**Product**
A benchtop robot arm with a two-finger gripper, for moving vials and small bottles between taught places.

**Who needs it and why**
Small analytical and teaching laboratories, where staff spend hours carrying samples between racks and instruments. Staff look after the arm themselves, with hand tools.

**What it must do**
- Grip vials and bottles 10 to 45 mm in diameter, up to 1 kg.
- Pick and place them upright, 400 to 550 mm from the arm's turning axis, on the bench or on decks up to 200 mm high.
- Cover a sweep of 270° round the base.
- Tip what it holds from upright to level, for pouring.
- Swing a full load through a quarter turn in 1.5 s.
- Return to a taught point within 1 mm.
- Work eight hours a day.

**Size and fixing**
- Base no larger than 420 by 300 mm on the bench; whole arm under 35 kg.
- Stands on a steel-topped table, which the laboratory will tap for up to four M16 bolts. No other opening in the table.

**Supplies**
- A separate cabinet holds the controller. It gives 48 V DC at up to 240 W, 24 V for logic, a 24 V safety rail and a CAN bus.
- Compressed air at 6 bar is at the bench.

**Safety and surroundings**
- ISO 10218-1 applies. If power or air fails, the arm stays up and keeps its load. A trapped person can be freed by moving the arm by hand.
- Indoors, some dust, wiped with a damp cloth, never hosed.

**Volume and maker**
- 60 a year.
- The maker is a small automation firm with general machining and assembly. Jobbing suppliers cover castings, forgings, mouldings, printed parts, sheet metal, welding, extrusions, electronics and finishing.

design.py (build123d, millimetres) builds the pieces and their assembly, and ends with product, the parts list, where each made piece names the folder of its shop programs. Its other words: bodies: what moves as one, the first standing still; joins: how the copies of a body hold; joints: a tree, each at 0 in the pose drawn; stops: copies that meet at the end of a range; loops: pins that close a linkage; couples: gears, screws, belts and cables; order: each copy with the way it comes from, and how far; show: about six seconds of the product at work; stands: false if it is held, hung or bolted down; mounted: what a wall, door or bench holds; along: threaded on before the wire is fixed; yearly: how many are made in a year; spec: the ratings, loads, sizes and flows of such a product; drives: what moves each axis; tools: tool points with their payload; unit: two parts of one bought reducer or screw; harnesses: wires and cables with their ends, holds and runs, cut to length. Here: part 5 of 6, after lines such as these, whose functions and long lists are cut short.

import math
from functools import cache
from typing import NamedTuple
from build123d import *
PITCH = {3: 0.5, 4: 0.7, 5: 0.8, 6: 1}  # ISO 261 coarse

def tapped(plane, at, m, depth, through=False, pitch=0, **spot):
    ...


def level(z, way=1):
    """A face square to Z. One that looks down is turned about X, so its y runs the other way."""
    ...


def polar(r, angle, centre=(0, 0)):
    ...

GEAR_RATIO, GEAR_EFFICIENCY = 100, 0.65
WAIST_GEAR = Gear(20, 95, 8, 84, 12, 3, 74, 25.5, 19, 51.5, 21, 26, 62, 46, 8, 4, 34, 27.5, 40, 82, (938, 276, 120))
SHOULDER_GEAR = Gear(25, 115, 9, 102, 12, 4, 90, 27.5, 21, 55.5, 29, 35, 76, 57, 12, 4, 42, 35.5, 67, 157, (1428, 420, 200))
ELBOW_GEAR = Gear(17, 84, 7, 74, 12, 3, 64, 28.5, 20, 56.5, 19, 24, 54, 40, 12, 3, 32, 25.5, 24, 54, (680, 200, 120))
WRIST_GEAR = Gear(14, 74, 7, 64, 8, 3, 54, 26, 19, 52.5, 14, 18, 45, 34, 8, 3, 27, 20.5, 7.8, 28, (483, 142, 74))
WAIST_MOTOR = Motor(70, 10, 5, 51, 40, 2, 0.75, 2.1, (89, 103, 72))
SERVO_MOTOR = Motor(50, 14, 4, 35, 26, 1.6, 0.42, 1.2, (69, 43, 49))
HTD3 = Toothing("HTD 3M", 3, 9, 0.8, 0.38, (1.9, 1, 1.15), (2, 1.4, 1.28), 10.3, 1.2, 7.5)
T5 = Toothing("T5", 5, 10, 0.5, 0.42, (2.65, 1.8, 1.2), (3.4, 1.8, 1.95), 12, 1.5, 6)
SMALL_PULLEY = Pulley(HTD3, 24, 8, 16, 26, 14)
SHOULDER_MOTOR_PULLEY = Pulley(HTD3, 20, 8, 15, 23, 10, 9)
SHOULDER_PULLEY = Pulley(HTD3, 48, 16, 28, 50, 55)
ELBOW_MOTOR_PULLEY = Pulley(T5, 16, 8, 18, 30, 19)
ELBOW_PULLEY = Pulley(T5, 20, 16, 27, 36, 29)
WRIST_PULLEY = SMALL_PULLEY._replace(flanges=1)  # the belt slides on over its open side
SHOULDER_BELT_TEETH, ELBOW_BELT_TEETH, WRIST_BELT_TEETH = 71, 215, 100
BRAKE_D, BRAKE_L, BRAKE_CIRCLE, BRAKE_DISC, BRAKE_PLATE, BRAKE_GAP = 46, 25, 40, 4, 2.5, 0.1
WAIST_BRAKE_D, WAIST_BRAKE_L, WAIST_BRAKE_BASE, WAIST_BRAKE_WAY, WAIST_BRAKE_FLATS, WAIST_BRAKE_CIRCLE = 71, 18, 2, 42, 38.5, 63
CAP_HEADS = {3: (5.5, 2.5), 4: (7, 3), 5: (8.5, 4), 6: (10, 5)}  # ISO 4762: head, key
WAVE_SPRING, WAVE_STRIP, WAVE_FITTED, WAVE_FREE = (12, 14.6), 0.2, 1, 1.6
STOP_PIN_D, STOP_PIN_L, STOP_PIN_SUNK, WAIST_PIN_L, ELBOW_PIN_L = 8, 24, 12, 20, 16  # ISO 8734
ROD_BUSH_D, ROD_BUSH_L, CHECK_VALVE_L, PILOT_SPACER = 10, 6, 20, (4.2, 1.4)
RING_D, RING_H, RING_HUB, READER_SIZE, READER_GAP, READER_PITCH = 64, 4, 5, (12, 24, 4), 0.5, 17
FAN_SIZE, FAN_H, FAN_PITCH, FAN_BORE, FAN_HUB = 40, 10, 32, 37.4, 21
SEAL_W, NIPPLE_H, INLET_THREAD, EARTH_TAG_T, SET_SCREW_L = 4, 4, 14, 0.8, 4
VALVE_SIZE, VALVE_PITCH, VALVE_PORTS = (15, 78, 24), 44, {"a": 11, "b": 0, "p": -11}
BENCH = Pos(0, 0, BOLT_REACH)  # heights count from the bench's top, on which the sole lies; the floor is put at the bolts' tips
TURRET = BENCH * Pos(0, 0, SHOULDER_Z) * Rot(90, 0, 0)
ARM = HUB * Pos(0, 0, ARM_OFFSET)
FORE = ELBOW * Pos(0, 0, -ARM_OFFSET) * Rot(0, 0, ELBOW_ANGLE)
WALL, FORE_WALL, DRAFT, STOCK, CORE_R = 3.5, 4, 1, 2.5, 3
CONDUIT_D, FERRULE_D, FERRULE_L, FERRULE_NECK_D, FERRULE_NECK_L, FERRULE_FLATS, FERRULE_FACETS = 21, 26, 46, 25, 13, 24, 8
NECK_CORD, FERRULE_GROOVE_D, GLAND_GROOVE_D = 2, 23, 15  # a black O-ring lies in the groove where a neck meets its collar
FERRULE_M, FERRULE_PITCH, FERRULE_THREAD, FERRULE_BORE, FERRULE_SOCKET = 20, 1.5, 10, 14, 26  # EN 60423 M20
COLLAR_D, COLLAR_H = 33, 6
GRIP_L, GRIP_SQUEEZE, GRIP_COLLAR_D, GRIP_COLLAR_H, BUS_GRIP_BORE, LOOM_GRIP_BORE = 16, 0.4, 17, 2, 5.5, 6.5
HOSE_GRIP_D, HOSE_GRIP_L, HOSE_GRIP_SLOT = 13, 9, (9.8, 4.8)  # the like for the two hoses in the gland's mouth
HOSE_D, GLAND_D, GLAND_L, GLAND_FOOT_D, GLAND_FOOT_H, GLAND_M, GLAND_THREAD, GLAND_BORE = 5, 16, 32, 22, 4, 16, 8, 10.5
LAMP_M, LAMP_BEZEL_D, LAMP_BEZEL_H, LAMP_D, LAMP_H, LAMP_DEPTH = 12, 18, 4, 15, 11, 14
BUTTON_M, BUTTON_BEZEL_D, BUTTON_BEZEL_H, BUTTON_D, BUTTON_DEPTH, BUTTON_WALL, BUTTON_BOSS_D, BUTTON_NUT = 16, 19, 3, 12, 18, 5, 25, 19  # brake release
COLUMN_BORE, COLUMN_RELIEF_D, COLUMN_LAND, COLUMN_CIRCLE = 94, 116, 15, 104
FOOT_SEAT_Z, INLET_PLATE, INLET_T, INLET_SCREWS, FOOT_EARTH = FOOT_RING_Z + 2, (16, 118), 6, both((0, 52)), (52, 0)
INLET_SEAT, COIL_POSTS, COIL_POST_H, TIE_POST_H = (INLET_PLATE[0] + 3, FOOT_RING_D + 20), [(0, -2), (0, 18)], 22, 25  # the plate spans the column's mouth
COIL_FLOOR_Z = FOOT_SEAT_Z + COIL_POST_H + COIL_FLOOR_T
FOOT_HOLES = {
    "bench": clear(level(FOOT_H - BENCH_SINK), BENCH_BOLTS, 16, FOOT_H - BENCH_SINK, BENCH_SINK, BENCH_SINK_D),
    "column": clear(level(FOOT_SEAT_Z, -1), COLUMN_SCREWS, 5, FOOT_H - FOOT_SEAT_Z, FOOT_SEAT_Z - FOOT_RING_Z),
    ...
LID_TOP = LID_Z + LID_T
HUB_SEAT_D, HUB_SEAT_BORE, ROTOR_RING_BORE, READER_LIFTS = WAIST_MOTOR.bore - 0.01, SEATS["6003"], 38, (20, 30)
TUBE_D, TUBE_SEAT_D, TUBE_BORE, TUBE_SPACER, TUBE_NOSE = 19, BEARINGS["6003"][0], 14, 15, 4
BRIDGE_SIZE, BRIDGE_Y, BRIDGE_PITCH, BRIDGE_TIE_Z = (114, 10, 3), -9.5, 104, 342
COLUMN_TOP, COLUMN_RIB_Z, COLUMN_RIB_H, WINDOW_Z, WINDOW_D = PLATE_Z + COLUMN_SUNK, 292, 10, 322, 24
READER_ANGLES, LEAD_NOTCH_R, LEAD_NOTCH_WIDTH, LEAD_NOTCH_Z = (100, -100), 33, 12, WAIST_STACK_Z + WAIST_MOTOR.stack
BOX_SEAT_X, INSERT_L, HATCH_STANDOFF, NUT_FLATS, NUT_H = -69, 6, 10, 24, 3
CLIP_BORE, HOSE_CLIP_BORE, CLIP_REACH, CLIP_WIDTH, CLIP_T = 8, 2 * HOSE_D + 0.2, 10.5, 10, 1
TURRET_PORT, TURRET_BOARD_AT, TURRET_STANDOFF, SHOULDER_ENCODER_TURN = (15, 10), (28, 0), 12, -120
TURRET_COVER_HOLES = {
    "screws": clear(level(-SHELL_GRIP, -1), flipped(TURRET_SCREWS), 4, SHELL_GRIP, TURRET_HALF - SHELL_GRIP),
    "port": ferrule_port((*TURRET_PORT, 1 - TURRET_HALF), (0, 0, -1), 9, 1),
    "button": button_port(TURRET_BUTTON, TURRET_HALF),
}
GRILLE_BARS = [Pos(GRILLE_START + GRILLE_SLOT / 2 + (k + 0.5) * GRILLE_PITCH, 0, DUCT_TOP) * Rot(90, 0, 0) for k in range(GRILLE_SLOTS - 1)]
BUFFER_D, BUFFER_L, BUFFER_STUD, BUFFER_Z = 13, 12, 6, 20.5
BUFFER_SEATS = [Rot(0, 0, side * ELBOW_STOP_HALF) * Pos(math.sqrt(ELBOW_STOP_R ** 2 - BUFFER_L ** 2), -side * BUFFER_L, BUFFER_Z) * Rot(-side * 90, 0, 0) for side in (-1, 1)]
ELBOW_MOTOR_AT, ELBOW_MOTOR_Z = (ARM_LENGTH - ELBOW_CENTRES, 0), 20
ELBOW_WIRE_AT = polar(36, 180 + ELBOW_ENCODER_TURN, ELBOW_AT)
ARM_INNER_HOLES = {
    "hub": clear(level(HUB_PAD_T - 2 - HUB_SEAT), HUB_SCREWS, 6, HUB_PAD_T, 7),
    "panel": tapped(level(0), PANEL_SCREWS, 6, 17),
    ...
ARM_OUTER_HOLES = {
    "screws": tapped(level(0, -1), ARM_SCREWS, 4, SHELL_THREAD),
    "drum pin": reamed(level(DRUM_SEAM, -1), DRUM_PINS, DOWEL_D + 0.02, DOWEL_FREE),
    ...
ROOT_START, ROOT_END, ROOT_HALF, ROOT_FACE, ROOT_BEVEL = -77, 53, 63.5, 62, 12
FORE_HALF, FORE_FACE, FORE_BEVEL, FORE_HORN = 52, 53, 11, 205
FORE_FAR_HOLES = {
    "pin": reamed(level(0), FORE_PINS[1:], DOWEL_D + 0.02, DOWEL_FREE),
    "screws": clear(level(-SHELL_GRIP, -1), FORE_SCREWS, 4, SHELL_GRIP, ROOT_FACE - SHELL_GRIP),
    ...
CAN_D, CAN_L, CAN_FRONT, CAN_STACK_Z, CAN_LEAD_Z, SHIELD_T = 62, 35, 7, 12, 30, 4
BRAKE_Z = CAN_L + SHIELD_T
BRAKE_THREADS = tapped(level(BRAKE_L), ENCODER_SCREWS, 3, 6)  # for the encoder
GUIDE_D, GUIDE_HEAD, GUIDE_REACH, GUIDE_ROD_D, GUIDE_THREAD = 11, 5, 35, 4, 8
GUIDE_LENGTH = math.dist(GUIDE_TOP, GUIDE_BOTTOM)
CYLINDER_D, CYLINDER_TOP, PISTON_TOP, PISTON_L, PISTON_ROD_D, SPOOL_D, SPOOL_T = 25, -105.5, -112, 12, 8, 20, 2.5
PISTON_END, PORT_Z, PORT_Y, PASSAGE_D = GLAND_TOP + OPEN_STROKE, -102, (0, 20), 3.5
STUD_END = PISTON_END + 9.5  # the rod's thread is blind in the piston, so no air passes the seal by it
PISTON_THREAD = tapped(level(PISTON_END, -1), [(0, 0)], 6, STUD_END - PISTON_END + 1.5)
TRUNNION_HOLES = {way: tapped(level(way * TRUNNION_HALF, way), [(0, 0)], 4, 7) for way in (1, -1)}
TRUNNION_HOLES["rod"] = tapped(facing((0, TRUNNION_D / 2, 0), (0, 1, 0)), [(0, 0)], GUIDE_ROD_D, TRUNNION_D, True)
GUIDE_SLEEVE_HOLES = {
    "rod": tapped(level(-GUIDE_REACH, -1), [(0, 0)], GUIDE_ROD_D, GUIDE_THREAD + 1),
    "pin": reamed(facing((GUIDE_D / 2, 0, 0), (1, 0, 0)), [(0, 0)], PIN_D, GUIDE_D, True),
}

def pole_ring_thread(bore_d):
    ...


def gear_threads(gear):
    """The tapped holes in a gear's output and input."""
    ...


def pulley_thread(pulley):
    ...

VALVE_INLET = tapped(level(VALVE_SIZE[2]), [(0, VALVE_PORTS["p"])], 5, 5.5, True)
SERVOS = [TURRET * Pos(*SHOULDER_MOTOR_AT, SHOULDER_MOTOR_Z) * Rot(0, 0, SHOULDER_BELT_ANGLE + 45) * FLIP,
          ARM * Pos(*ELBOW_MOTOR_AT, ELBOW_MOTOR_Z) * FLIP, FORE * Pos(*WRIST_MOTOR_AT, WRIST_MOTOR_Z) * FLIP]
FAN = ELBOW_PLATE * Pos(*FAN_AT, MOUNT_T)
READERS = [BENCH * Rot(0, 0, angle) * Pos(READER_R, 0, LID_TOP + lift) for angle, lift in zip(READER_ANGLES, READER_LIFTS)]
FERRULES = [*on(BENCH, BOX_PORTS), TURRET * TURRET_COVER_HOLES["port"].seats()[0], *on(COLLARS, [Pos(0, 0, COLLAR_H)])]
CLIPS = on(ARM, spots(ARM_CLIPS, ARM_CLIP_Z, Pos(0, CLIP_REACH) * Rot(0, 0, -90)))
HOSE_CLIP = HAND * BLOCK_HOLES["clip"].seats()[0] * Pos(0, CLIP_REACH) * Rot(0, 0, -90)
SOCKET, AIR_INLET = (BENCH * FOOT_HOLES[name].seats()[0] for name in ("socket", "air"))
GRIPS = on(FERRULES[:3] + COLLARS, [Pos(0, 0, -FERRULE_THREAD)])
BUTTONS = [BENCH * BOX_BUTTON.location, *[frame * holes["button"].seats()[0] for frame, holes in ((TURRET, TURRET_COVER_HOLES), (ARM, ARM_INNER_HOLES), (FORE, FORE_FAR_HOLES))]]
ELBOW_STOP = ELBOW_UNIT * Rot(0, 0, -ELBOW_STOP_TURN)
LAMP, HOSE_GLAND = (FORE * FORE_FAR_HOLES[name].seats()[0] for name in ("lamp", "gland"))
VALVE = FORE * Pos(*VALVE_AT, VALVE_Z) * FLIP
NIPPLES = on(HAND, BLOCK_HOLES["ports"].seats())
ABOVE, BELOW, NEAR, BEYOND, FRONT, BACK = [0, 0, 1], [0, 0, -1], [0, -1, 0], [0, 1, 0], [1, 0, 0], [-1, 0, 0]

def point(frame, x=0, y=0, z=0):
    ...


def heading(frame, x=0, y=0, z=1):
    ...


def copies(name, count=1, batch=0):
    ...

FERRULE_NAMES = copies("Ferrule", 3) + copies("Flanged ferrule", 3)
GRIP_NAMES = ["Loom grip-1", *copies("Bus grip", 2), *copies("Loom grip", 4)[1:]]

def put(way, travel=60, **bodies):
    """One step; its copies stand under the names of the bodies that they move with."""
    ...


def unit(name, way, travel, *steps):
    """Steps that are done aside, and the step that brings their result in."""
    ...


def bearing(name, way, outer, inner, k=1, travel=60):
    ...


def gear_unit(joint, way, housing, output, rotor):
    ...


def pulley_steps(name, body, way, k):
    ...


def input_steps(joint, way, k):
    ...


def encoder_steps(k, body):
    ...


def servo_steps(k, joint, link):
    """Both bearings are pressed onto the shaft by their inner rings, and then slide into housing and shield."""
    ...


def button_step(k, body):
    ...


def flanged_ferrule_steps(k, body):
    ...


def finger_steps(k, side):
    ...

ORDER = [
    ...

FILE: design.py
    *unit("upper arm", NEAR, 60,
          put(NEAR, upper_arm="Arm inner shell-1"),
          *flanged_ferrule_steps(5, "upper arm"), button_step(3, "upper arm"),
          gear_unit("elbow", BEYOND, "upper arm", "forearm", "elbow input"),
          put(BEYOND, upper_arm=copies("Elbow gear screw", 12)),
          put(BEYOND, upper_arm=["Elbow seal-1", "Elbow ring-1"]),
          put(BEYOND, upper_arm=[*copies("Elbow stop pin", 2), "Filter mat-1"]),
          *unit("elbow stop", BEYOND, 60, put(BEYOND, upper_arm="Elbow stop-1"),
                *[put(heading(ELBOW_STOP * seat), 20, upper_arm=f"Elbow buffer-{k}") for k, seat in enumerate(BUFFER_SEATS, 1)]),
          put(BEYOND, upper_arm=["Filter cover-1", *copies("Stop end screw", 2), *copies("Stop sole screw", 2)]),
          put(BEYOND, upper_arm=copies("Filter screw", 4)),
          *input_steps("elbow", NEAR, 2),
          put(NEAR, upper_arm=["Drive board-3", *copies("Motor standoff", 4), *copies("Arm dowel", 2), *copies("Cable clip", 4)]),
          put(NEAR, upper_arm=copies("Board screw", 4, 2)),
          put(NEAR, upper_arm=copies("Clip screw", 4))),
    put(NEAR, 90, upper_arm=copies("Hub screw", 6)),
    *unit("elbow servo", NEAR, 100, *servo_steps(2, "elbow", "upper arm"),
          put(NEAR, upper_arm="Elbow motor plate-1"), put(NEAR, upper_arm=copies("Elbow motor screw", 4))),
    put(NEAR, upper_arm=copies("Motor plate screw", 4)),
    *pulley_steps("Elbow pulley", "elbow input", NEAR, 5),
    put(NEAR, upper_arm="Elbow belt-1") | {"in_place": "wound"},
    put(NEAR, upper_arm=["Fan frame-1", "Fan rotor-1"]),
    put(NEAR, upper_arm=copies("Fan screw", 4)),

    *unit("forearm", BEYOND, 180,
          put(BEYOND, forearm="Forearm near shell-1"),
          put(NEAR, forearm="Elbow sense rod-1"),
          put(NEAR, forearm="Encoder magnet-5"),
          put(BEYOND, forearm=["Gripper valve-1", *copies("Forearm dowel", 2)]),
          put(BEYOND, forearm=[*copies("Valve screw", 2), "Check valve-1"]),
          *unit("wrist", BEYOND, 100,
                put(BEYOND, forearm="Wrist gear carrier-1"),
                gear_unit("wrist", BEYOND, "forearm", "hand", "wrist input"),
                put(BEYOND, forearm=copies("Wrist gear screw", 8)),
                put(BEYOND, forearm="Wrist seal-1"),
                put(BEYOND, hand="Wrist drum-1"),
                put(BEYOND, hand="Wrist axle-1"),
                put(BEYOND, hand=["Encoder magnet-6", *copies("Wrist output screw", 8)]),
                put(NEAR, wrist_input="Wrist input shaft-1"),
                put(NEAR, wrist_input=copies("Wrist input screw", 6)),
                *pulley_steps("Wrist pulley", "wrist input", NEAR, 6)),
          put(NEAR, forearm=copies("Disc screw", 6)),
          *unit("wrist servo", BEYOND, 100, *servo_steps(3, "wrist", "forearm")),
          put(NEAR, forearm=copies("Wrist motor screw", 4)),
          put(NEAR, forearm="Wrist belt-1") | {"in_place": "wound"},
          put(NEAR, forearm="Wrist cover-1"),
          put(NEAR, forearm=copies("Wrist cover screw", 2)),
          bearing("Wrist", BEYOND, "forearm", "hand"),
          put(BEYOND, forearm="Wrist bearing carrier-1"),
          *encoder_steps(6, "forearm")),
    put(BEYOND, 100, forearm=copies("Elbow output screw", 12)),
    put(BEYOND, 80, forearm="Drive board-4"),
    put(BEYOND, 80, forearm=copies("Board screw", 4, 3)),
    *unit("far shell", BEYOND, 80, put(BEYOND, forearm="Forearm far shell-1"), *flanged_ferrule_steps(6, "forearm"), button_step(4, "forearm"),
          put(heading(LAMP), forearm=["Lamp-1", "Lamp lens-1"]), *[put(heading(HOSE_GLAND), forearm=name) for name in ("Hose gland-1", "Gland O-ring-1", "Hose grip-1")]),
    put(BEYOND, 90, forearm=copies("Forearm screw", 6) + copies("Disc screw", 6, 1)),
    put(BEYOND, forearm="Wrist cover-2"),
    put(BEYOND, forearm=copies("Wrist cover screw", 2, 1)),
    *unit("outer shell", NEAR, 90, put(NEAR, upper_arm="Arm outer shell-1"), put(NEAR, upper_arm="Shoulder cap-1"), *flanged_ferrule_steps(4, "upper arm")),
    put(NEAR, upper_arm=copies("Cup washer", 4)),
    put(NEAR, 90, upper_arm=copies("Panel screw", 4)),
    put(BEYOND, 70, upper_arm=copies("Arm screw", 6)),
    bearing("Elbow", NEAR, "upper arm", "elbow input"),
    put(NEAR, upper_arm="Elbow bearing carrier-1"),
    put(NEAR, upper_arm=copies("Carrier screw", 3)),  # the elbow belt is tensioned now, through the grille's window
    *unit("grille", NEAR, 60, put(NEAR, upper_arm="Fan duct-1"), put(NEAR, upper_arm=copies("Grille bar", len(GRILLE_BARS)))),
    put(NEAR, upper_arm=copies("Duct screw", 3)),
    *encoder_steps(5, "upper arm"),
    put(NEAR, upper_arm="Elbow cover-1"),
    put(NEAR, upper_arm=copies("Elbow cover screw", 2)),
    *unit("hatch", BACK, 60, put(BACK, turret="Hatch-1"), put(FRONT, turret=copies("Hatch standoff", 4)), put(BACK, turret=copies("Standoff screw", 4)),
          put(FRONT, turret="Drive board-1"), put(FRONT, turret=copies("Board screw", 4))),
    put(BACK, turret=copies("Hatch screw", 4)),

    *unit("stem", BELOW, 60, put(BELOW, hand="Stem-1"), put(ABOVE, hand="Stem dowel-1"), put(BELOW, hand="Stem dowel-2")),
    put(BELOW, hand=copies("Stem screw", 2)),
    *unit("gripper", BELOW, 40,
          put(BELOW, hand="Gripper block-1"),
          put(BELOW, hand="Riser plug-1"),
          put(BEYOND, hand=["Passage plug-1", "Hose clip-1"]),
          put(BEYOND, hand="Clip screw-5"),
          put(BACK, hand=copies("Hose nipple", 2)),
          *unit("piston", BELOW, 60,
                put(ABOVE, hand="Rod gland-1"), put(ABOVE, hand=["Cylinder O-ring-2", "Rod O-ring-1"]), put(BELOW, piston="Piston rod-1"),
                put(ABOVE, piston="Piston-1"), put(ABOVE, piston="Cylinder O-ring-1")),
          put(BELOW, hand=copies("Cheek plate", 2)),
          put(BELOW, hand=copies("Cheek screw", 4)),
          *finger_steps(1, "far"), *finger_steps(2, "near")),
    put(BEYOND, hand="Block screw-1"),
]

# ---------------------------------------------------------------- wiring
# The controller stands in a cabinet of its own and feeds the M17 socket in the foot's rear wall; air at 6 bar comes in beside it.
#   +48V       5 A, slow fuse: the motors. A chopper behind the stop contactor takes the braking energy.
#   +24V_SAFE  2 A, fused: the four brakes (0.3 A each) and the enable line of the gate drivers.
#   +24V       2 A, fused: logic, valve, fan and lamp (0.6 A), and the brakes' release. Each drive board makes +12V and +3V3 from it or from +48V.
# The stop contactor opens +48V and +24V_SAFE together: the bridges shut off and the brakes close, whatever a controller or its switch does.
# +24V stays on. Each joint has a release button on its far side; while it is held, its two changeover contacts take that brake's coil off J5 and put it
# across +24V and GND at J9, past controller and switch, and without feeding +24V_SAFE. The link is held by hand meanwhile.
# +48V and GND have two wires and two contacts each; PE's two wires share a solder cup at the socket. GND returns all rails: 3.4 A a contact, and 4.5 A at the fuses' limit.
# The bus is one line, from the socket through Drive board-2, -1 and -3 to -4. CAN is a screened twisted pair, ended with 120 ohm in the cabinet and on board 4.
#   board  lies in    J4 motor  J5, J9 brake by   J6 motor encoder  J7 joint encoder  J8
#   1      rear box   waist     Release button-1  Encoder reader-1  Encoder reader-2  -
#   2      turret     shoulder  Release button-2  Encoder board-1   Encoder board-4   -
#   3      upper arm  elbow     Release button-3  Encoder board-2   Encoder board-5   fan
#   4      forearm    wrist     Release button-4  Encoder board-3   Encoder board-6   valve; the lamp is plugged into the bus's end, J2
# Each conduit is threaded before its lid goes on. Behind the arm's outer shell, bus and hose part at a plug and a push-in union; the leads of the turret cover
# and of the forearm's far shell lie in service loops, and are plugged with the lid 100 off.
BUS_NETS = ("+48V", "+48V", "GND", "+24V", "+24V_SAFE", "GND", "PE", "CANH", "CANL", "SCREEN")
CAN_CORES = [[net, str(pin), str(pin), colour, 0.05] for pin, (net, colour) in enumerate(zip(BUS_NETS[7:], ("white", "blue", "grey")), 8)]
ENCODER_NETS, ENCODER_COLOURS = ("+3V3", "GND", "MOSI", "MISO", "SCK", "CS"), ("red", "black", "green", "yellow", "blue", "white")
CONDUIT = "wire-reinforced polyurethane sleeve 20"  # smooth; a spring steel helix in its wall keeps it round down to a radius of 20; bonded into its ferrules
# Round the column it is the stay-put kind, with a pliable interlocked helix: bent to shape by hand, it is carried by its two ferrules and turns with the turret.
# It stands 9 over the bolt heads and clears the supply plug and its cable
TURRET_LOOP = [(-160, 38, 201), (-190, 36, 168), (-213, 34, 128), (-234, 30, 86), (-256, 13, 50), (-267, -20, 32), (-257, -62, 30), (-222, -100, 38), (-182, -117, 46),
               (-140, -123, 54), (-91, -122, 59), (-32, -119, 60), (26, -110, 60), (62, -97, 60), (88, -76, 60), (102, -43, 60), (105, 4, 60),
               (103, 48, 60), (90, 100, 60), (52, 155, 68), (22, 181, 94), (7, 192, 135), (1, 196, 209), (3, 194, 290), (4, 192, 335), (7, 185, 378), (11, 166, 407),
               (14, 145, 418), (15, 126, 421)]
SHOULDER_LOOP = [(-185, -39, 179), (-202, -42, 125), (-192, -70, 67), (-148, -125, 28), (-80, -172, 24), (-25, -190, 40), (40, -185, 72), (92, -170, 130),
                 (114, -174, 196), (120, -183, 304)]  # a free bight without kinks
ELBOW_LOOP = [(233, -119, 714), (217, -116, 739), (216, -111, 769), (218, -97, 797), (235, -82, 817), (264, -67, 827), (291, -49, 831), (319, -36, 831),
              (347, -21, 822), (366, 5, 808), (379, 20, 786), (378, 30, 756), (372, 31, 728)]
WRIST_LOOP = [(512, 31, 631), (549, 34, 636), (585, 36, 628), (615, 37, 607), (631, 37, 575), (636, 35, 541), (633, 36, 504), (628, 42, 469), (618, 50, 420),
              (600, 48, 375), (570, 41, 353)]
HOSE_TAILS = [[(508, 36, 354), (486, 18, 369), (500, 2, 384)], [(510, 39, 351), (490, 30, 368), (503, 21, 384)]]


def along(frame, *run):
    """A run whose points are given in a link's frame."""
    return [point(frame, *item) if isinstance(item, tuple) else item for item in run]


def faired(points, step=8):
    """Close points on the smooth curve through the given ones."""
    curve = Spline(*points)
    count = round(curve.length / step)
    return [tuple(curve @ (k / count)) for k in range(count + 1)]


def socket(board, ref, **more):
    return {"board": board, "ref": ref, "fitted_in_place": True, **more}


def outlet(copy, frame, at, out, by="lead", **more):
    return {"on": copy, "by": by, "at": point(frame, *at), "out": heading(frame, *out), **more}


def hold(frame, at, way, **more):
    return {"at": point(frame, *at), "along": heading(frame, *way), **more}


def clip_holds(*numbers):
    return {f"clip {k}": hold(CLIPS[k - 1], (0, 0, CLIP_BORE / 2 + CLIP_T), BEYOND, by=f"Cable clip-{k}", after="Clip screw-1") for k in numbers}


def ferrule_holds(*numbers, **more):
    """A ferrule holds the conduit, and its rubber insert the wires."""
    return {name: place for k in numbers for name, place in (
        (f"ferrule {k}", hold(FERRULES[k - 1], (0, 0, FERRULE_L - FERRULE_SOCKET / 2), ABOVE, by=FERRULE_NAMES[k - 1], **more)),
        (f"grip {k}", hold(GRIPS[k - 1], (0, 0, GRIP_L / 2), ABOVE, by=GRIP_NAMES[k - 1], **more)))}


def ferrule_runs(*numbers):
    return [[f"grip {k}", round(math.dist(*(place["at"] for place in ferrule_holds(k).values())), 1), f"ferrule {k}"] for k in numbers]


def taped(*heights):
    return {f"tape {z}": hold(FORE, (82, FORE_WALL + 1.8 - FORE_HALF, z), FRONT, by="tape", on="Forearm near shell-1") for z in heights}


def wires(first, second, nets, sizes, amps):
    return [[net, f"{first}.{pin}", f"{second}.{pin}", *rest] for pin, (net, *rest) in enumerate(zip(nets, sizes, amps), 1)]


def inline(frame, at, out, body, mate, by="fitting"):
    """Half of a hose union or of a plug pair."""
    return {"by": by, "at": point(frame, *at), "out": heading(frame, *out), "body": body, "mates": mate, "fitted_in_place": True}


def bus_wires(first, second, amps):
    """Amps are those of the motors that lie further on."""
    power, logic, brakes = 20 if amps > 3 else 22, 0.6, 1.2
    feed, back = (power, "red", amps / 2), (power, "black", round((amps + logic + brakes) / 2, 2))
    cores = (feed, feed, back, (22, "orange", logic), (22, "yellow", brakes), back, (power - 2, "green-yellow", 0))
    return wires(first, second, BUS_NETS, [f"AWG{gauge} PTFE flex {colour}" for gauge, colour, _ in cores], [core[2] for core in cores])


def can_pair(first, second, flexed=True):
    return {"kind": "2x0.14 screened twisted pair" + ", PTFE robot cable" * flexed, "d": 3, "from": first, "to": second, "cores": CAN_CORES}


def air_hose(first, second):
    return {"kind": "PU hose 4x2.5", "d": 4, "from": first, "to": second}


def encoder_port(ref):
    return (*ENCODER_NETS[:2], *[f"{net}_{'MOTOR' if ref == 'J6' else 'JOINT'}" for net in ENCODER_NETS[2:]])


def encoder_wires(ref, second, first=None):
    nets = [a if a == b else f"{a}>{b}" for a, b in zip(encoder_port(ref), ENCODER_NETS)]
    return wires(first or ref, second, nets, [f"AWG28 PTFE {colour}" for colour in ENCODER_COLOURS], [0.02] * 6)


def motor_wires():
    return wires("J4", "motor", "UVW", [f"AWG20 PTFE {colour}" for colour in ("brown", "black", "grey")], [4] * 3)


def brake_harness(k, frame, after, fitted, fork, runs):
    """From a brake by way of its release button, which is plugged at the step fitted, to the drive board; the leads part at the fork."""
    coil = (outlet(f"Brake body-{k - 1}", SERVOS[k - 2], (-BRAKE_D / 2, 0, BRAKE_Z + BRAKE_L / 2), BACK) if k > 1 else
            outlet("Waist brake body-1", BENCH * Rot(0, 0, 20), (-WAIST_BRAKE_D / 2, 0, LID_TOP + WAIST_BRAKE_L - 4), BACK))
    leads = (("COIL+", "brake.1", "brown"), ("+24V_SAFE", "J5.1", "yellow"), ("+24V", "J9.1", "red"),  # of each contact: common, at rest, pressed
             ("COIL-", "brake.2", "white"), ("BRAKE", "J5.2", "blue"), ("GND", "J9.2", "black"))
    return {"name": f"Brake {k}", "after": after,
            "ends": {"brake": coil, "button": outlet(f"Release button-{k}", BUTTONS[k - 1], (0, 0, -BUTTON_DEPTH), BELOW, "JST PH 6", after=fitted, fitted_in_place=True),
                     **{ref: socket(f"Drive board-{k}", ref) for ref in ("J5", "J9")}},
            "holds": {"fork": fork}, "runs": [{"via": along(frame, "fork", *run), "cover": "twisted"} for run in runs],
            "wires": [[net, f"button.{pin}", end, f"AWG26 PTFE {colour}", 0.3] for pin, (net, end, colour) in enumerate(leads, 1)]}


def servo_harness(k, frame, after, motor, encoder, **more):
    """A servo's two leads to its drive board; each is given as its length and its way."""
    runs = {("motor", "J4"): motor, ("encoder", "J6"): encoder}
    return {"name": f"Servo {k}", "after": after, **more,
            "ends": {"motor": outlet(f"Servo windings-{k}", SERVOS[k - 1], (SERVO_MOTOR.rim - SERVO_MOTOR.d / 2, 0, CAN_LEAD_Z - 1), BACK),
                     "encoder": socket(f"Encoder board-{k}", "J1"), **{ref: socket(f"Drive board-{k + 1}", ref) for _, ref in runs}},
            "runs": [{"via": along(frame, start, *way, end), "cover": "twisted"} for (start, end), way in runs.items()],
            "wires": motor_wires() + encoder_wires("J6", "encoder")}


# All that follows lies inside, but for the four loops
BOX_UNION, ARM_UNION, ARM_PLUG, BUS_PLUG = (-82, -30, 300), (84, -8, -16), (24, -8, -22), "Micro-Fit 2x5"
# From its tie the trunk winds outward, lies in an open coil over the floor and rises to the tube. The coil opens and closes with the waist;
# taken as twist alone, 150 degrees over the free length are 230 a metre.
COIL_R, COIL_Z, TRUNK_LENGTH = 32, COIL_FLOOR_Z + TIE_POST_H - 7, 650
COIL_TIE = (0, COIL_POSTS[0][1] - 8, COIL_Z)
TRUNK_COIL = [(15, -4, COIL_Z), (22, 11, COIL_Z), (15, 26, COIL_Z), *[(*polar(COIL_R, angle), COIL_Z) for angle in range(90, 361, 45)],
              *[(*polar(COIL_R, 45 * k), COIL_Z + rise) for k, rise in enumerate((8, 18, 30, 44), 1)], (-24, -22, 128), (-2, -25, 150), (4, -10, 170), (0, -2, 186)]
HARNESSES = [
    {"name": "Trunk", "after": "@inlets",
     "ends": {"inlet": outlet("Supply socket-1", SOCKET, (0, 0, -INLET_THREAD), BELOW, "solder", pitch=2),
              "air": outlet("Air inlet-1", AIR_INLET, (0, 0, -INLET_THREAD), BELOW, "fitting"),
              "earth": outlet("Earth screw-1", BENCH, (*FOOT_EARTH, FOOT_SEAT_Z), BACK, "ring M4", row=BELOW),
              "in": socket("Drive board-2", "J2", after="Board screw-5"), "union": inline(BENCH, BOX_UNION, (0, 0.3, 1), "turret", "Shoulder bus.air in")},
     "holds": {"post": hold(BENCH, COIL_TIE, FRONT, tie="Tie post-1"),
               "bridge": hold(BENCH, (0, 0, BRIDGE_TIE_Z), ABOVE, tie="Cable bridge-1", after="Inlet screw-1")},
     "runs": [["inlet", 158, *along(BENCH, (-84, 26, 14), (-56, 0, 14), (-34, -10, 30), (-26, -12, 52)), "post"],
              ["air", 148, *along(BENCH, (-84, 2, 14), (-56, -8, 14), (-34, -12, 30), (-26, -12, 52)), "post"],
              ["earth", 135, *along(BENCH, (22, 6, 30), (0, 8, 30), (-20, 0, 33), (-24, -12, 52)), "post"],
              {"via": ["post", TRUNK_LENGTH, *along(BENCH, *TRUNK_COIL, (0, 0, 205), (0, 0, 320)), "bridge"], "cover": "braid"},
              ["bridge", 150, *along(BENCH, (-6, 0, 357), (-20, 1, 359), (-33, 2, 340), (-48, 2, 330), (-66, 1, 329), (-80, -12, 324)), "union"],
              ["bridge", 165, *along(TURRET, (3, -52, -6), (18, -43, -28), (34, -33, -50), (45, -12, -60), (44, 12, -62)), "in"]],
     "wires": [*bus_wires("inlet", "in", 5), ["PE", "inlet.7", "earth.1", "AWG18 PTFE flex green-yellow"]],
     "cables": [can_pair("inlet", "in"), air_hose("air", "union")]},
    {"name": "Turret bus", "after": "@ferrule 3",
     "ends": {"out": socket("Drive board-2", "J1"), "in": socket("Drive board-1", "J2")},
     "holds": ferrule_holds(2, 3),
     "runs": [["out", 175, *along(TURRET, (20, 32, -58), (20, 49, -58), (14, 58, -42), (2, 50, -30), (0, 30, -36), (8, 14, -48)), "grip 3"], *ferrule_runs(2, 3),
              {"via": ["ferrule 2", 1350, *along(BENCH, *faired(TURRET_LOOP)), "ferrule 3"], "cover": CONDUIT, "dressed": True},
              ["grip 2", 105, *along(BENCH, (-100, 35, 251), (-88, 24, 266)), "in"]],
     "wires": bus_wires("out", "in", 4), "cables": [can_pair("out", "in", flexed=False)]},
    {"name": "Shoulder bus", "after": "@ferrule 4",
     "ends": {"out": socket("Drive board-1", "J1"), "plug": inline(ARM, ARM_PLUG, FRONT, "upper arm", "Arm.plug", BUS_PLUG),
              "air in": inline(BENCH, BOX_UNION, (0, -0.3, -1), "turret", "Trunk.union"), "air out": inline(ARM, ARM_UNION, (-0.5, -0.6, 0.6), "upper arm", "Arm.air")},
     "holds": ferrule_holds(1, 4),
     "runs": [["out", 95, *along(BENCH, (-88, -22, 266), (-100, -35, 251)), "grip 1"], ["air in", 85, *along(BENCH, (-88, -38, 266)), "grip 1"], *ferrule_runs(1, 4),
              {"via": ["ferrule 1", 780, *along(BENCH, *SHOULDER_LOOP), "ferrule 4"], "cover": CONDUIT},
              ["grip 4", 94, *along(ARM, (64, -22, 8), (58, -10, -14)), "plug"], ["grip 4", 69, *along(ARM, (68, -28, 10)), "air out"]],
     "wires": bus_wires("out", "plug", 2.5), "cables": [can_pair("out", "plug"), air_hose("air in", "air out")]},
    {"name": "Arm", "after": "Board screw-9",
     "ends": {"plug": inline(ARM, ARM_PLUG, BACK, "upper arm", "Shoulder bus.plug", BUS_PLUG), "air": inline(ARM, ARM_UNION, (0.5, 0.6, -0.6), "upper arm", "Shoulder bus.air out"),
              "elbow in": socket("Drive board-3", "J1"), "elbow out": socket("Drive board-3", "J2"),
              "J7": socket("Drive board-3", "J7"), "jacket": hold(ARM, (*ELBOW_WIRE_AT, 40), ABOVE, by="strip", body="upper arm"),
              "encoder": socket("Encoder board-5", "J1", after="Encoder screw-13"),
              "wrist in": socket("Drive board-4", "J1", after="@ferrule 6"),
              "valve": outlet("Check valve-1", VALVE, (0, VALVE_PORTS["p"], VALVE_SIZE[2] + CHECK_VALVE_L), ABOVE, "fitting", after="@ferrule 6")},
     "holds": {**clip_holds(1, 2, 3, 4), **ferrule_holds(5), **ferrule_holds(6, after="@ferrule 6"),
               "arm": hold(ARM, (-14, 30, -28), (-0.5, 0.85, 0)), "tail": hold(ARM, (-149, 57, -9), (0.85, 0.3, -0.42)), "drum": hold(ARM, (308, 28, -32), (1, 0.2, -0.2))},
     "runs": [["plug", 54, *along(ARM, (-6, 4, -26)), "arm"], ["arm", 52, *along(ARM, (-28, 54, -29)), "clip 3"], ["clip 3", 66, "clip 4"], ["clip 4", 42, "tail"],
              ["tail", 60, *along(ARM, (-166, 46, -1), (-174, 30, -8)), "elbow in"], ["tail", 43, *along(ARM, (-168, 47, -8)), "elbow out"],
              ["tail", 112, *along(ARM, (-178, 62, -4), (-208, 52, -6), (-225, 35, -18)), "J7"],
              ["arm", 155, *along(ARM, (6, 18, -28), (64, 20, -29)), "clip 1"], ["air", 66, *along(ARM, (102, 18, -28)), "clip 1"],
              ["clip 1", 148, "clip 2"], ["clip 2", 33.5, "drum"], ["drum", 72, *along(ARM, (340, 33, -43)), "grip 5"], *ferrule_runs(5, 6),
              ["drum", 90, *along(ARM, (330, 32, -16), (337, 28, 18)), "jacket"], {"via": ["jacket", 33, *along(ARM, (*ELBOW_WIRE_AT, 50)), "encoder"], "cover": "twisted"},
              {"via": ["ferrule 5", 440, *along(BENCH, *ELBOW_LOOP), "ferrule 6"], "cover": CONDUIT},
              ["grip 6", 200, *along(FORE, (-14, 32, -34), (-36, 20, -38), (-56, 24, -22), (-52, 38, -4), (-32, 38, -2), (-22, 28, 12)), "wrist in"],
              ["grip 6", 185, *along(FORE, (-4, 26, -36), (10, 0, -42), (34, -12, -42), (58, -2, -40), (70, 9, -26)), "valve"]],
     "wires": [*bus_wires("plug", "elbow in", 2.5), *bus_wires("elbow out", "wrist in", 1.5), *encoder_wires("J7", "encoder", "jacket")],
     "cables": [can_pair("plug", "elbow in"), can_pair("elbow out", "wrist in"), air_hose("air", "valve"),
                {"kind": "6x0.08 screened twisted pairs, PTFE", "d": 3.2, "from": "J7", "to": "jacket",
                 "cores": [[net, str(pin), str(pin), colour, 0.02] for pin, (net, colour) in enumerate(zip(encoder_port("J7"), ENCODER_COLOURS), 1)]}]},
    {"name": "Waist", "after": "Box screw-1",
     "ends": {"motor": outlet("Waist windings-1", BENCH, (WAIST_MOTOR.rim - WAIST_MOTOR.d / 2, 0, LEAD_NOTCH_Z + WAIST_MOTOR.winding / 2), BACK, row=BEYOND),
              **{f"reader {k}": outlet(f"Encoder reader-{k}", frame, (0, 0, READER_SIZE[2]), ABOVE) for k, frame in enumerate(READERS, 1)},
              **{ref: socket("Drive board-1", ref) for ref in ("J4", "J6", "J7")}},
     "holds": {f"wall {k}": hold(BENCH * Rot(0, 0, side * 135), (COLUMN_RELIEF_D / 2 - 1.6, 0, WINDOW_Z), (0, side, 0), by="tape", on="Upper column-1", after="Upper reader screw-1")
               for k, side in ((1, 1), (2, -1))},
     "runs": [{"via": via, "cover": "twisted"} for via in (
         ["motor", 145, *along(BENCH, (-42, 0, 284), (-43, 0, 304), (-54, 0, 315), (-70, -2, 314), (-98, -28, 306)), "J4"],
         ["reader 1", 48, *along(BENCH, (-12, 42, 323), (-28, 46, 323), "wall 1", 135, (-52, 14, 322), (-60, 6, 323), (-95, 6, 330), (-112, -12, 330)), "J6"],
         ["reader 2", 48, *along(BENCH, (-13, -41, 330), (-26, -46, 324), "wall 2", 130, (-52, -14, 324), (-60, -3, 327), (-80, -1, 327), (-108, 0, 327)), "J7"])],
     "wires": motor_wires() + encoder_wires("J6", "reader 1") + encoder_wires("J7", "reader 2")},
    servo_harness(1, TURRET, "Board screw-5", motor=(80, (-33, 20, -40), (-22, 24, -50), (-10, 10, -58)),
                  encoder=(115, (-38, 11, -70), (-24, 8, -70), (-12, -20, -66), (12, -28, -48))),
    {"name": "Shoulder encoder", "after": "Board screw-5",
     "ends": {"encoder": socket("Encoder board-4", "J1", after="Encoder screw-1"), "J7": socket("Drive board-2", "J7")},
     "runs": [{"via": ["encoder", 125, *along(TURRET, (22, 26, -15), (33, 12, -16), (34, -20, -16), (32, -37, -22), (30, -36, -40)), "J7"], "cover": "twisted"}],
     "wires": encoder_wires("J7", "encoder")},
    servo_harness(2, ARM, "Motor plate screw-1", motor=(70, (-190, -2, -9)),
                  encoder=(140, (-162, -8, -45), (-178, -20, -36), (-208, -16, -14), (-224, 12, -16))),
    {"name": "Fan", "after": "Fan frame-1",
     "ends": {"fan": outlet("Fan frame-1", FAN, (-FAN_SIZE / 2, 0, FAN_H / 2), BACK), "J8": socket("Drive board-3", "J8")},
     "runs": [{"via": ["fan", 120, *along(ARM, (-227, -24, 24), (-229, 10, 4), (-229, 40, -16)), "J8"], "cover": "twisted"}],
     "wires": wires("J8", "fan", ("+24V", "OUT_A"), ("AWG26 red", "AWG26 black"), (0.06, 0.06))},
    servo_harness(3, FORE, "Board screw-13", holds=taped(7, 15), motor=(70, (98, -8, 18), (97, -34, 16), "tape 15", 148, (40, -30, 10), (-34, -4, 12)),
                  encoder=(75, (102, -10, -17), (100, -34, 0), "tape 7", 135, (20, -42, 10), (-20, -30, 24))),
    {"name": "Forearm", "after": "Board screw-13",
     "ends": {"encoder": socket("Encoder board-6", "J1"), "valve": outlet("Gripper valve-1", VALVE, (0.5 - VALVE_SIZE[0] / 2, 33, VALVE_SIZE[2] / 2), BACK),
              **{ref: socket("Drive board-4", ref) for ref in ("J7", "J8")}},
     "holds": {**taped(3), "far wall": hold(FORE, (160, 26, WALL + 1.8 - FORE_FACE), BACK, by="tape", on="Forearm far shell-1", after="Forearm screw-1")},
     "runs": [{"via": via, "cover": "twisted"} for via in (
         ["encoder", 80, *along(FORE, (213, 9, -40), (198, 18, -42.5), "far wall", 135, (132, 0, -44), (112, -32, -22), "tape 3", 125, (30, -46, 4), (-6, -32, 24)), "J7"],
         ["valve", 85, *along(FORE, (35, -30, 22), (8, -28, 24)), "J8"])],
     "wires": encoder_wires("J7", "encoder") + wires("J8", "valve", ("+24V", "OUT_A", "OUT_B"), ("AWG26 red", "AWG26 black", "AWG26 white"), [0.05] * 3)},
    brake_harness(1, BENCH, "Box screw-1", "Box screw-1", hold(BENCH, (-90, 20, 316), (0.1, -1, 0.2)), (
        (20, "button"), (90, (-76, 4, 319), (-58, -5, 318), (-46, -12, 312), "brake"), (90, (-88, -10, 312), (-96, -28, 326), "J5"), (80, (-94, 2, 312), (-106, 8, 316), "J9"))),
    brake_harness(2, TURRET, "Board screw-5", "@turret cover", hold(TURRET, (-15, 12, -64), (0.3, -1, 0)), (
        (110, (-26, 34, -34), (-24, 44, -20), (-14, 52, -34), (-10, 42, -58), "button"), (48, (-18, 0, -62), (-26, 8, -60), (-32, 17, -61), "brake"),
        (65, (-8, -14, -60), (0, -26, -48), "J5"), (105, (0, -10, -66), (30, -18, -66), (51, -27, -50), "J9"))),
    brake_harness(3, ARM, "Motor plate screw-1", "Motor plate screw-1", hold(ARM, (-205, -30, -18), BEYOND), (
        (30, "button"), (75, (-194, -14, -20), (-166, -5, -28), "brake"), (55, (-220, -4, -18), "J5"), (110, (-220, 0, -10), (-235, 36, -14), "J9"))),
    brake_harness(4, FORE, "Board screw-13", "@far shell", hold(FORE, (24, FORE_WALL + 2.5 - ROOT_HALF, 8), FRONT, by="tape", on="Forearm near shell-1"), (
        (170, (-20, -54, 6), (-52, -44, 2), (-58, -20, -4), (-42, -10, -16), "button"), (140, (46, -42, 12), (82, -42, 11), (98, -32, 7), (101, -8, -3), "brake"),
        (90, (-10, -50, 12), (-32, -32, 22), "J5"), (65, (6, -50, 12), (8, -34, 24), "J9"))),
    {"name": "Lamp", "after": "Board screw-13",
     "ends": {"bus": socket("Drive board-4", "J2", keyed="by a label; J1 and J2 are wired alike"),
              "lamp": outlet("Lamp-1", LAMP, (0, 0, -LAMP_DEPTH), BELOW, "JST PH 2", after="@far shell", fitted_in_place=True)},
     "runs": [{"via": ["bus", 195, *along(FORE, (4, 22, 8), (16, 0, 4), (24, -24, -6), (42, -24, -22), (50, 6, -26), (68, 18, -32)), "lamp"], "cover": "twisted"}],
     "wires": [[net, f"bus.{BUS_NETS.index(net) + 1}", f"lamp.{pin}", f"AWG26 PTFE {colour}", 0.02] for pin, net, colour in ((1, "+24V", "red"), (2, "GND", "black"))]},
    {"name": "Gripper air", "after": "Block screw-1",
     "ends": {**{port: outlet("Gripper valve-1", VALVE, (0, VALVE_PORTS[port], VALVE_SIZE[2]), ABOVE, "fitting", after="Valve screw-1") for port in "ab"},
              **{f"nipple {k}": outlet(f"Hose nipple-{k}", frame, (0, 0, NIPPLE_H), ABOVE, "fitting") for k, frame in enumerate(NIPPLES, 1)}},
     "holds": {"gland": hold(HOSE_GLAND, (0, 0, GLAND_L - HOSE_GRIP_L / 2), ABOVE, by="Hose grip-1"), "pair": hold(FORE, (100, -5, -34), FRONT),
               **{f"clip {k}": hold(HOSE_CLIP, (HOSE_D * (1.5 - k), 0, HOSE_CLIP_BORE / 2 + CLIP_T), BEYOND, by="Hose clip-1") for k in (1, 2)}},
     "runs": [["a", 63, "pair"], ["b", 63, "pair"], ["pair", 115, *along(FORE, (135, 8, -35)), "gland"],
              *[["gland", length, *along(BENCH * Pos(0, 2 * HOSE_D * (k - 1), 0), *WRIST_LOOP), f"clip {k}"] for k, length in ((1, 445), (2, 448))],
              *[[f"clip {k}", length, *along(BENCH, *tail), f"nipple {k}"] for k, length, tail in zip((1, 2), (110, 100), HOSE_TAILS)]],
     "cables": [{"kind": "black PU hose 5x3", "d": HOSE_D, "from": port, "to": f"nipple {k}"} for k, port in enumerate("ab", 1)]},
]


# ---------------------------------------------------------------- product
ALUMINIUM, CASTING, STEEL, STAINLESS = "aluminium 6061-T6", "aluminium A356", "steel C45", "stainless steel 303"
WHITE = "white paint"
SHOULDER_RATIO, ELBOW_RATIO = SHOULDER_PULLEY.teeth / SHOULDER_MOTOR_PULLEY.teeth, ELBOW_PULLEY.teeth / ELBOW_MOTOR_PULLEY.teeth
BELTED = (("shoulder", "turret", SHOULDER_RATIO), ("elbow", "upper arm", ELBOW_RATIO), ("wrist", "forearm", 1))
AIR_BAR = 6
GRIP_FORCE = round(AIR_BAR / 10 * math.pi / 4 * (CYLINDER_D ** 2 - PISTON_ROD_D ** 2))


def threads(*tables):
    return [{"male": False, "d": h.thread, "pitch": h.pitch, "from": point(seat), "to": point(seat, z=-h.thread_depth)}
            for h in tables if h.thread for seat in h.seats()]


def stud(d, z0, z1, pitch=0):
    return [{"male": True, "d": d, "pitch": pitch or PITCH[d], "from": [0, 0, z0], "to": [0, 0, z1]}]


def made(material, finish, *names, **more):
    return {name: {"folder": name.lower().replace(" ", "_"), "material": material, "finish": finish, **more} for name in names}


def standard(code, *names, **more):
    return {name: {"bought": code, **more} for name in names}


def bought(name, material, finish, grams, **more):
    return {"bought": name, "material": material, "finish": finish, "grams": grams, **more}


def gear_pieces(joint, gear):
    name, (output, driven) = f"strain wave reducer, hollow unit {gear.size}, {GEAR_RATIO} to 1, {gear.rated} N m, bore {gear.bore}", gear_threads(gear)
    return {f"{joint} gear housing": bought(name, "alloy steel", "grey steel", gear.grams[0]),
            f"{joint} gear output": bought(name, "bearing steel", "bright steel", gear.grams[1], threads=threads(output)),
            f"{joint} gear input": bought(name, "alloy steel", "bright steel", gear.grams[2], threads=threads(driven))}


def motor_pieces(prefix, motor):
    name = f"frameless torque motor {motor.d} x {motor.stack}, bore {motor.bore}, {motor.rated} N m"
    return {f"{prefix} stator": bought(name, "laminated silicon steel", "steel", motor.grams[0]),
            f"{prefix} windings": bought(name, "copper, potted", "copper", motor.grams[1]),
            f"{prefix} rotor": bought(name, "steel ring with neodymium magnets", "nickel", motor.grams[2])}


def pulley_piece(p):
    return bought(f"timing pulley {p.form.name}, {p.teeth} teeth, {p.form.width} mm belt, bore {p.bore} with keyway, {('one flange', 'two flanges')[p.flanges - 1]}",
                  "aluminium 6061", "aluminium", p.grams, threads=threads(pulley_thread(p)))


def belt_piece(form, teeth, grams):
    return bought(f"timing belt {form.name}, {form.width} wide, endless, {teeth * form.pitch} long, {teeth} teeth", "rubber", "black rubber", grams, flexible=True)


def standoff_piece(m, length, reach, grams):
    return bought(f"stud standoff M{m} x {length}, stud {reach}, hexagon {CAP_HEADS[m][0]}", "steel", "zinc steel", grams,
                  threads=stud(m, 0, -reach) + threads(tapped(level(length), [(0, 0)], m, 2 * m)))


def hinge(name, carrier, body, at, axis, **more):
    return {"name": name, "type": "hinge", "on": carrier, "moves": body, "at": at, "axis": axis, **more}


def drive(joint, parts, motor, gear, speed, belt_ratio=1, **more):
    """The lesser of what the motor gives through the gearing and what the gear bears."""
    gain = GEAR_RATIO * belt_ratio * GEAR_EFFICIENCY
    return {"joint": joint, "by": parts, "rated": min(gear.rated, round(motor.rated * gain, 1)), "peak": min(gear.peak, round(motor.peak * gain)), "speed": speed, **more}


BRAKE, FAN_UNIT = "spring-applied brake 0.5 N m, 24 V, bore 6, 46 x 25", "axial fan 40 x 40 x 10, 24 V, 11 m3/h"
WAIST_BRAKE = "spring-applied hollow shaft brake 0.5 N m, 24 V, bore 40 with two flats, 71 x 18"
LAMP_UNIT, THIN_BEARING = "screw-in indicator lamp M12x1, LED, 24 V 0.4 W, red, with a PH socket", "thin section bearing 40 x 52 x 7, radial, 3.4 kN"
PIECES = {
    **made("cast iron", WHITE, "Foot", threads=threads(*FOOT_HOLES.values())),
    **made(CASTING, WHITE, "Turret", "Forearm near shell"),
    **made(CASTING, WHITE, "Turret cover", threads=threads(TURRET_COVER_HOLES["port"])),
    **made(CASTING, WHITE, "Arm inner shell", threads=threads(*ARM_INNER_HOLES.values())),
    **made(CASTING, WHITE, "Arm outer shell", threads=threads(*ARM_OUTER_HOLES.values())),
    **made(CASTING, WHITE, "Forearm far shell", threads=threads(*FORE_FAR_HOLES.values())),
    **made(ALUMINIUM, WHITE, "Lower column", "Upper column", "Turret plate", "Grille bar"),
    **made("aluminium 5052-H32", WHITE, "Hatch"),
    **made("aluminium 5052-H32", "aluminium", "Shoulder motor plate", "Board tray", "Elbow motor plate", "Inlet plate"),
    **made("PA12", WHITE, "Rear box", "Filter cover"),
    **made("PA12", "black plastic", "Elbow cover", "Wrist cover", "Fan duct", "Cable bridge"),
    **made("acetal (POM)", "white plastic", "Elbow ring", "Tube bush", "Coil floor"),
    **made("foam", "black foam", "Filter mat"),
    **made("rubber", "light grey rubber", "Jaw pad"),
    **made("FR4", "green", "Drive board", "Encoder board"),
    **made(ALUMINIUM, "grey paint", "Shoulder cap"),
    **made(ALUMINIUM, "black anodised", "Wrist drum", "Gripper block"),
    **made(ALUMINIUM, "aluminium", "Waist cap", "Waist motor housing", "Waist motor lid", "Shoulder hub", "Servo housing", "Wrist gear carrier",
           "Wrist bearing carrier", "Elbow bearing carrier", "Elbow stop", "Cable tube", "Stem", "Cheek plate", "Finger link", "Finger carrier", "Jaw"),
    **made(ALUMINIUM, "aluminium", "Ferrule", threads=stud(FERRULE_M, -2.5, -FERRULE_THREAD, FERRULE_PITCH)),
    **made(ALUMINIUM, "aluminium", "Flanged ferrule", threads=stud(FERRULE_M, -COLLAR_H - 2.5, -COLLAR_H - FERRULE_THREAD, FERRULE_PITCH)),
    **made(ALUMINIUM, "aluminium", "Hose gland", threads=stud(GLAND_M, -2, -GLAND_THREAD, 1)),
    **made(ALUMINIUM, "aluminium", "Piston", threads=threads(PISTON_THREAD)),
    **made("brass C360", "brass", "Rod gland", "Magnet holder"),
    **made(STEEL, "blackened steel", "Waist rotor hub", "Servo shaft", "Servo end shield", "Shoulder input shaft", "Elbow input shaft", "Wrist input shaft",
           "Waist stop"),
    **made(STAINLESS, "stainless steel", "Shoulder sense rod", "Elbow sense rod", "Wrist axle", "Pivot pin", "Post spacer", "Tray dowel"),
    **made(STAINLESS, "stainless steel", "Piston rod", threads=stud(6, PISTON_END + 2, STUD_END)),

    **made(STAINLESS, "stainless steel", "Trunnion", threads=threads(*TRUNNION_HOLES.values())),
    **made(ALUMINIUM, "aluminium", "Guide sleeve", threads=threads(*GUIDE_SLEEVE_HOLES.values())),
    **made(STAINLESS, "stainless steel", "Guide rod",
           threads=stud(GUIDE_ROD_D, -GUIDE_REACH, GUIDE_THREAD - GUIDE_REACH) + stud(GUIDE_ROD_D, -GUIDE_LENGTH - 3.5, GUIDE_THREAD - GUIDE_LENGTH - 3.5)),

    **gear_pieces("Waist", WAIST_GEAR), **gear_pieces("Shoulder", SHOULDER_GEAR), **gear_pieces("Elbow", ELBOW_GEAR), **gear_pieces("Wrist", WRIST_GEAR),
    **motor_pieces("Waist", WAIST_MOTOR), **motor_pieces("Servo", SERVO_MOTOR),
    **{f"{joint} seal": bought(f"V-ring face seal for a {gear.body_d} shaft, NBR", "rubber NBR", "black rubber", 5)
       for joint, gear in (("Waist", WAIST_GEAR), ("Elbow", ELBOW_GEAR), ("Wrist", WRIST_GEAR))},
    "Shoulder seal": bought("springless lip seal 80 x 90 x 4, NBR", "rubber NBR", "black rubber", 9),
    "Brake body": bought(BRAKE, "mild steel S235", "zinc steel", 148, threads=threads(BRAKE_THREADS)),
    "Brake plate": bought(BRAKE, "mild steel S235", "nitrided grey steel", 29),
    "Brake disc": bought(BRAKE, "steel hub, aluminium disc with linings", "black linings", 13),
    "Waist brake body": bought(WAIST_BRAKE, "mild steel S235", "zinc steel", 205),
    "Waist brake plate": bought(WAIST_BRAKE, "mild steel S235", "nitrided grey steel", 47),
    "Waist brake disc": bought(WAIST_BRAKE, "aluminium disc with linings", "black linings", 13),
    "Wave spring": bought(f"wave spring washer for bearing 696, {WAVE_SPRING[1]} x {WAVE_SPRING[0]} x {WAVE_STRIP}, free height {WAVE_FREE}, 20 N", "spring steel",
                          "blackened steel", 0.09, flexible=True),
    "Rod bush": bought("polymer plain bush 8 x 10 x 6, dry running", "pa6", "grey plastic", 0.24),
    **{f"{joint} stop pin": bought(f"hardened dowel pin ISO 8734 {STOP_PIN_D} x {length}", "bearing steel 100Cr6", "ground steel", round(0.39 * length, 1))
       for joint, length in (("Waist", WAIST_PIN_L), ("Shoulder", STOP_PIN_L), ("Elbow", ELBOW_PIN_L))},
    "Check valve": bought("non-return valve M5, push-in 4 mm tube, flow toward the thread, 10 bar", "brass", "nickel", 6, threads=stud(5, 0, -4)),
    "Shoulder motor pulley": pulley_piece(SHOULDER_MOTOR_PULLEY), "Shoulder pulley": pulley_piece(SHOULDER_PULLEY),
    "Shoulder belt": belt_piece(HTD3, SHOULDER_BELT_TEETH, 4.3),
    "Elbow motor pulley": pulley_piece(ELBOW_MOTOR_PULLEY), "Elbow pulley": pulley_piece(ELBOW_PULLEY), "Elbow belt": belt_piece(T5, ELBOW_BELT_TEETH, 23),
    "Wrist motor pulley": pulley_piece(SMALL_PULLEY), "Wrist pulley": pulley_piece(WRIST_PULLEY), "Wrist belt": belt_piece(HTD3, WRIST_BELT_TEETH, 5.9),
    "Hub bearing outer ring": bought(THIN_BEARING, "bearing steel", "ground steel", 18.6),
    "Hub bearing inner ring": bought(THIN_BEARING, "bearing steel", "ground steel", 13.3),
    **{f"{name} bearing {ring} ring": {"bought": f"BEARING {code}"} for ring in ("outer", "inner")
       for name, code in (("Tube", 6003), ("Front", 698), ("Rear", 696), ("Elbow", 6802), ("Wrist", 6804))},
    **{name: bought(f"magnetic pole ring {RING_D} x {RING_H} on a hub with set screw, bore {d}", "aluminium with a ferrite band", "dark grey steel", grams,
                    threads=threads(pole_ring_thread(d))) for name, d, grams in (("Rotor encoder ring", ROTOR_RING_BORE, 33), ("Waist encoder ring", TUBE_SEAT_D, 38))},
    "Encoder reader": bought("absolute magnetic encoder reader, 18 bit SPI, 3.3 V", "potted plastic", "black plastic", 3),
    "Fan frame": bought(FAN_UNIT, "pbt, glass-filled", "black plastic", 9.9),
    "Fan rotor": bought(FAN_UNIT, "pbt, glass-filled, on a steel ring magnet", "dark grey plastic", 6.8),
    "Gripper valve": bought("miniature pneumatic solenoid valve 5/2, soft seals, throttled exhausts, 24 V 1 W, two coils", "aluminium and plastic", "grey plastic", 70,
                            threads=threads(VALVE_INLET)),
    "Lamp": bought(LAMP_UNIT, "PC", "white plastic", 4, threads=stud(LAMP_M, 0, -LAMP_DEPTH, 1)),
    "Lamp lens": bought(LAMP_UNIT, "PC", "#e01820 plastic", 2),
    "Release button": bought("momentary push button M16x1, recessed, two changeover contacts, 30 V 1 A inductive, JST PH 6 socket", "aluminium and plastic",
                             "grey anodised", 9, threads=stud(BUTTON_M, 0, -BUTTON_DEPTH, 1)),
    "Button nut": bought(f"hex panel nut M16x1, {BUTTON_NUT} across flats, 3 high", "brass", "nickel", 2.8, threads=threads(tapped(level(NUT_H), [(0, 0)], BUTTON_M, NUT_H, True, 1))),
    "Elbow buffer": bought(f"polyurethane buffer {BUFFER_D} x {BUFFER_L}, 95 Shore A, on a steel stud M4 x {BUFFER_STUD}", "TPU", "black rubber", 3, threads=stud(4, 0, -BUFFER_STUD)),
    **{name: bought(f"slit strain relief grommet {FERRULE_BORE} x {GRIP_L} with collar, bore {d}, NBR", "rubber NBR", "black rubber", 3)
       for name, d in (("Bus grip", BUS_GRIP_BORE), ("Loom grip", LOOM_GRIP_BORE))},
    "Hose grip": bought(f"gland insert {HOSE_GRIP_D} x {HOSE_GRIP_L} with a slot for two {HOSE_D} mm lines, NBR", "rubber NBR", "black rubber", 1),
    "Supply socket": bought("circular connector M17, 8 pins, panel, M20x1.5 front mount, 630 V, 14 A", "brass", "nickel", 38, threads=stud(20, 0, -INLET_THREAD, 1.5)),
    "Air inlet": bought("push-in bulkhead fitting M12x1, 4 mm tube, 10 bar", "brass", "nickel", 16, threads=stud(12, 0, -INLET_THREAD, 1)),
    "Hose nipple": bought("hose nipple M5, 5 x 3 tube, 10 bar", "brass", "nickel", 2, threads=stud(5, 0, -4)),
    **{name: bought(f"sealing plug M{m} x {length}, hexagon socket, coated thread", "steel", "blackened steel", grams, threads=stud(m, 0, -length))
       for name, m, length, grams in (("Passage plug", 3, 4, 0.17), ("Riser plug", 6, 6, 0.95))},
    "Cable clip": bought("nylon P-clip 8 mm, short leg, M4", "pa6", "black plastic", 0.7, flexible=True),
    "Hose clip": bought("nylon P-clip 10 mm, short leg, M4", "pa6", "black plastic", 0.7, flexible=True),
    "Servo lead bush": bought("nylon insulating bush 6 x 7 x 6", "pa6", "white plastic", 0.08),
    "Ferrule nut": bought("hex lock nut M20x1.5, 24 across flats, 3 high", "brass", "nickel", 5.3, threads=threads(tapped(level(3), [(0, 0)], FERRULE_M, 3, True, FERRULE_PITCH))),
    "Hatch standoff": bought("hexagon standoff M3 x 10, female-female, 5.5 across flats, brass", "brass", "brass", 1.8,
                             threads=threads(tapped(level(HATCH_STANDOFF), [(0, 0)], 3, HATCH_STANDOFF))),
    "Tray standoff": standoff_piece(3, TURRET_STANDOFF, 6, 2.7),
    "Motor standoff": standoff_piece(4, ELBOW_MOTOR_Z, 8, 7),
    "Coil post": standoff_piece(4, COIL_POST_H, 6, 7), "Tie post": standoff_piece(4, TIE_POST_H, 8, 5),
    "Reader standoff": standoff_piece(3, READER_LIFTS[0], 6, 4), "Reader spacer": standoff_piece(3, READER_LIFTS[1], 6, 6),
    "Encoder spacer": bought("solder-in round spacer M3 x 4 with pilot, plain bore, outside 6", "brass", "tin", 0.7),
    "Tube spacer": bought("aluminium spacer sleeve 17 x 21 x 15", "aluminium", "aluminium", 4.7),
    "Hub spacer": bought("aluminium spacer sleeve 40 x 43 x 4.5", "aluminium", "aluminium", 2.3),
    "Cup washer": bought("recessed cup washer for a button head M6, 15 x 4, anodised", "aluminium", "grey anodised", 1),
    "Link bush": bought("wrapped composite bush 6 x 8 x 10", "mild steel strip with sintered bronze and PTFE lining", "tin-plated steel", 1.65),
    "Brake key": bought("parallel key DIN6885 A 2 x 2 x 8, steel C45", STEEL, "bright steel", 0.24),
    "Pulley key": bought("parallel key DIN6885 A 2 x 2 x 10, steel C45", STEEL, "bright steel", 0.3),
    "Input key": bought("parallel key DIN6885 A 3 x 3 x 10, steel C45", STEEL, "bright steel", 0.66),
    **{name: bought("truss head socket screw M4 x 6, head 12.5", "stainless steel", "stainless steel", 2.5, threads=stud(4, 0, -6)) for name in ("Pivot screw", "Trunnion screw")},
    **standard("ISO4017 M16x45", "Bench bolt", finish="zinc steel"),
    **standard("ISO4762 M3x6", "Board screw"),
    **standard("ISO4762 M3x8", "Waist input screw", "Shoulder input screw", "Elbow input screw", "Wrist input screw", "Lower reader screw", "Upper reader screw"),
    **standard("ISO4762 M3x10", "Shield screw", "Elbow output screw"),
    **standard("ISO4762 M3x12", "Wrist gear screw", "Wrist output screw"),
    **standard("ISO4762 M3x14", "Elbow gear screw", "Fan screw"),
    **standard("ISO4762 M3x16", "Waist gear screw", "Jaw screw"),
    **standard("ISO4762 M3x20", "Waist brake screw"),
    **standard("ISO4762 M3x25", "Duct screw", finish="blackened steel"),
    **standard("ISO4762 M3x30", "Valve screw"),
    **standard("ISO4762 M4x10", "Shoulder motor screw", "Elbow motor screw", "Motor plate screw"),
    **standard("ISO4762 M4x12", "Inlet screw", "Waist output screw", "Shoulder output screw", "Wrist motor screw"),
    **standard("ISO4762 M4x16", "Shoulder gear screw"),
    **standard("ISO4762 M4x25", "Post screw"),
    **standard("ISO4762 M4x35", "Stem screw"),
    **standard("ISO4762 M4x40", "Turret cover screw", "Arm screw", "Forearm screw"),
    **standard("ISO4762 M4x60", "Waist motor screw"),
    **standard("ISO4762 M5x16", "Waist cap screw", "Waist stop screw", "Plate screw", "Box screw", "Stop sole screw"),
    **standard("ISO4762 M5x20", "Foot screw"),
    **standard("ISO4762 M5x25", "Block screw"), **standard("ISO4762 M5x25", "Disc screw", finish="stainless steel"),
    **standard("ISO4762 M5x30", "Stop end screw"),
    **standard("ISO4762 M6x20", "Turret screw", "Hub screw"),
    **standard("ISO7380 M3x8", "Standoff screw"),
    **standard("ISO7380 M3x10", "Encoder screw"),
    **standard("ISO7380 M3x30", "Brake screw"),
    **standard("ISO7380 M4x6", "Earth screw"),
    **standard("ISO7380 M4x8", "Clip screw", "Hatch screw", "Bridge screw", "Floor screw"),
    **standard("ISO7380 M4x12", "Filter screw", "Carrier screw"),
    **standard("ISO7380 M5x25", "Elbow cover screw", "Wrist cover screw", finish="stainless steel"),
    **standard("ISO7380 M6x70", "Panel screw", finish="stainless steel"),
    **standard("ISO10642 M4x12", "Cheek screw"),
    **standard("ISO4026 M4x4", "Pulley screw"), **standard("ISO4026 M3x4", "Ring screw"),
    **standard("ISO2338 4x12", "Turret dowel", "Hub dowel", "Arm dowel", "Forearm dowel"), **standard("ISO2338 3x8", "Jaw dowel", "Stem dowel"),
    **standard("ORING 21x2", "Cylinder O-ring"), **standard("ORING 7.5x1.5", "Rod O-ring"),
    **standard(f"ORING {FERRULE_GROOVE_D}x{NECK_CORD}", "Ferrule O-ring"), **standard(f"ORING {GLAND_GROOVE_D}x{NECK_CORD}", "Gland O-ring"),
    **standard("INSERT M4x6", "Box insert"), **standard("MAGNET 6x2.5", "Encoder magnet"),  # magnetised across its diameter
}
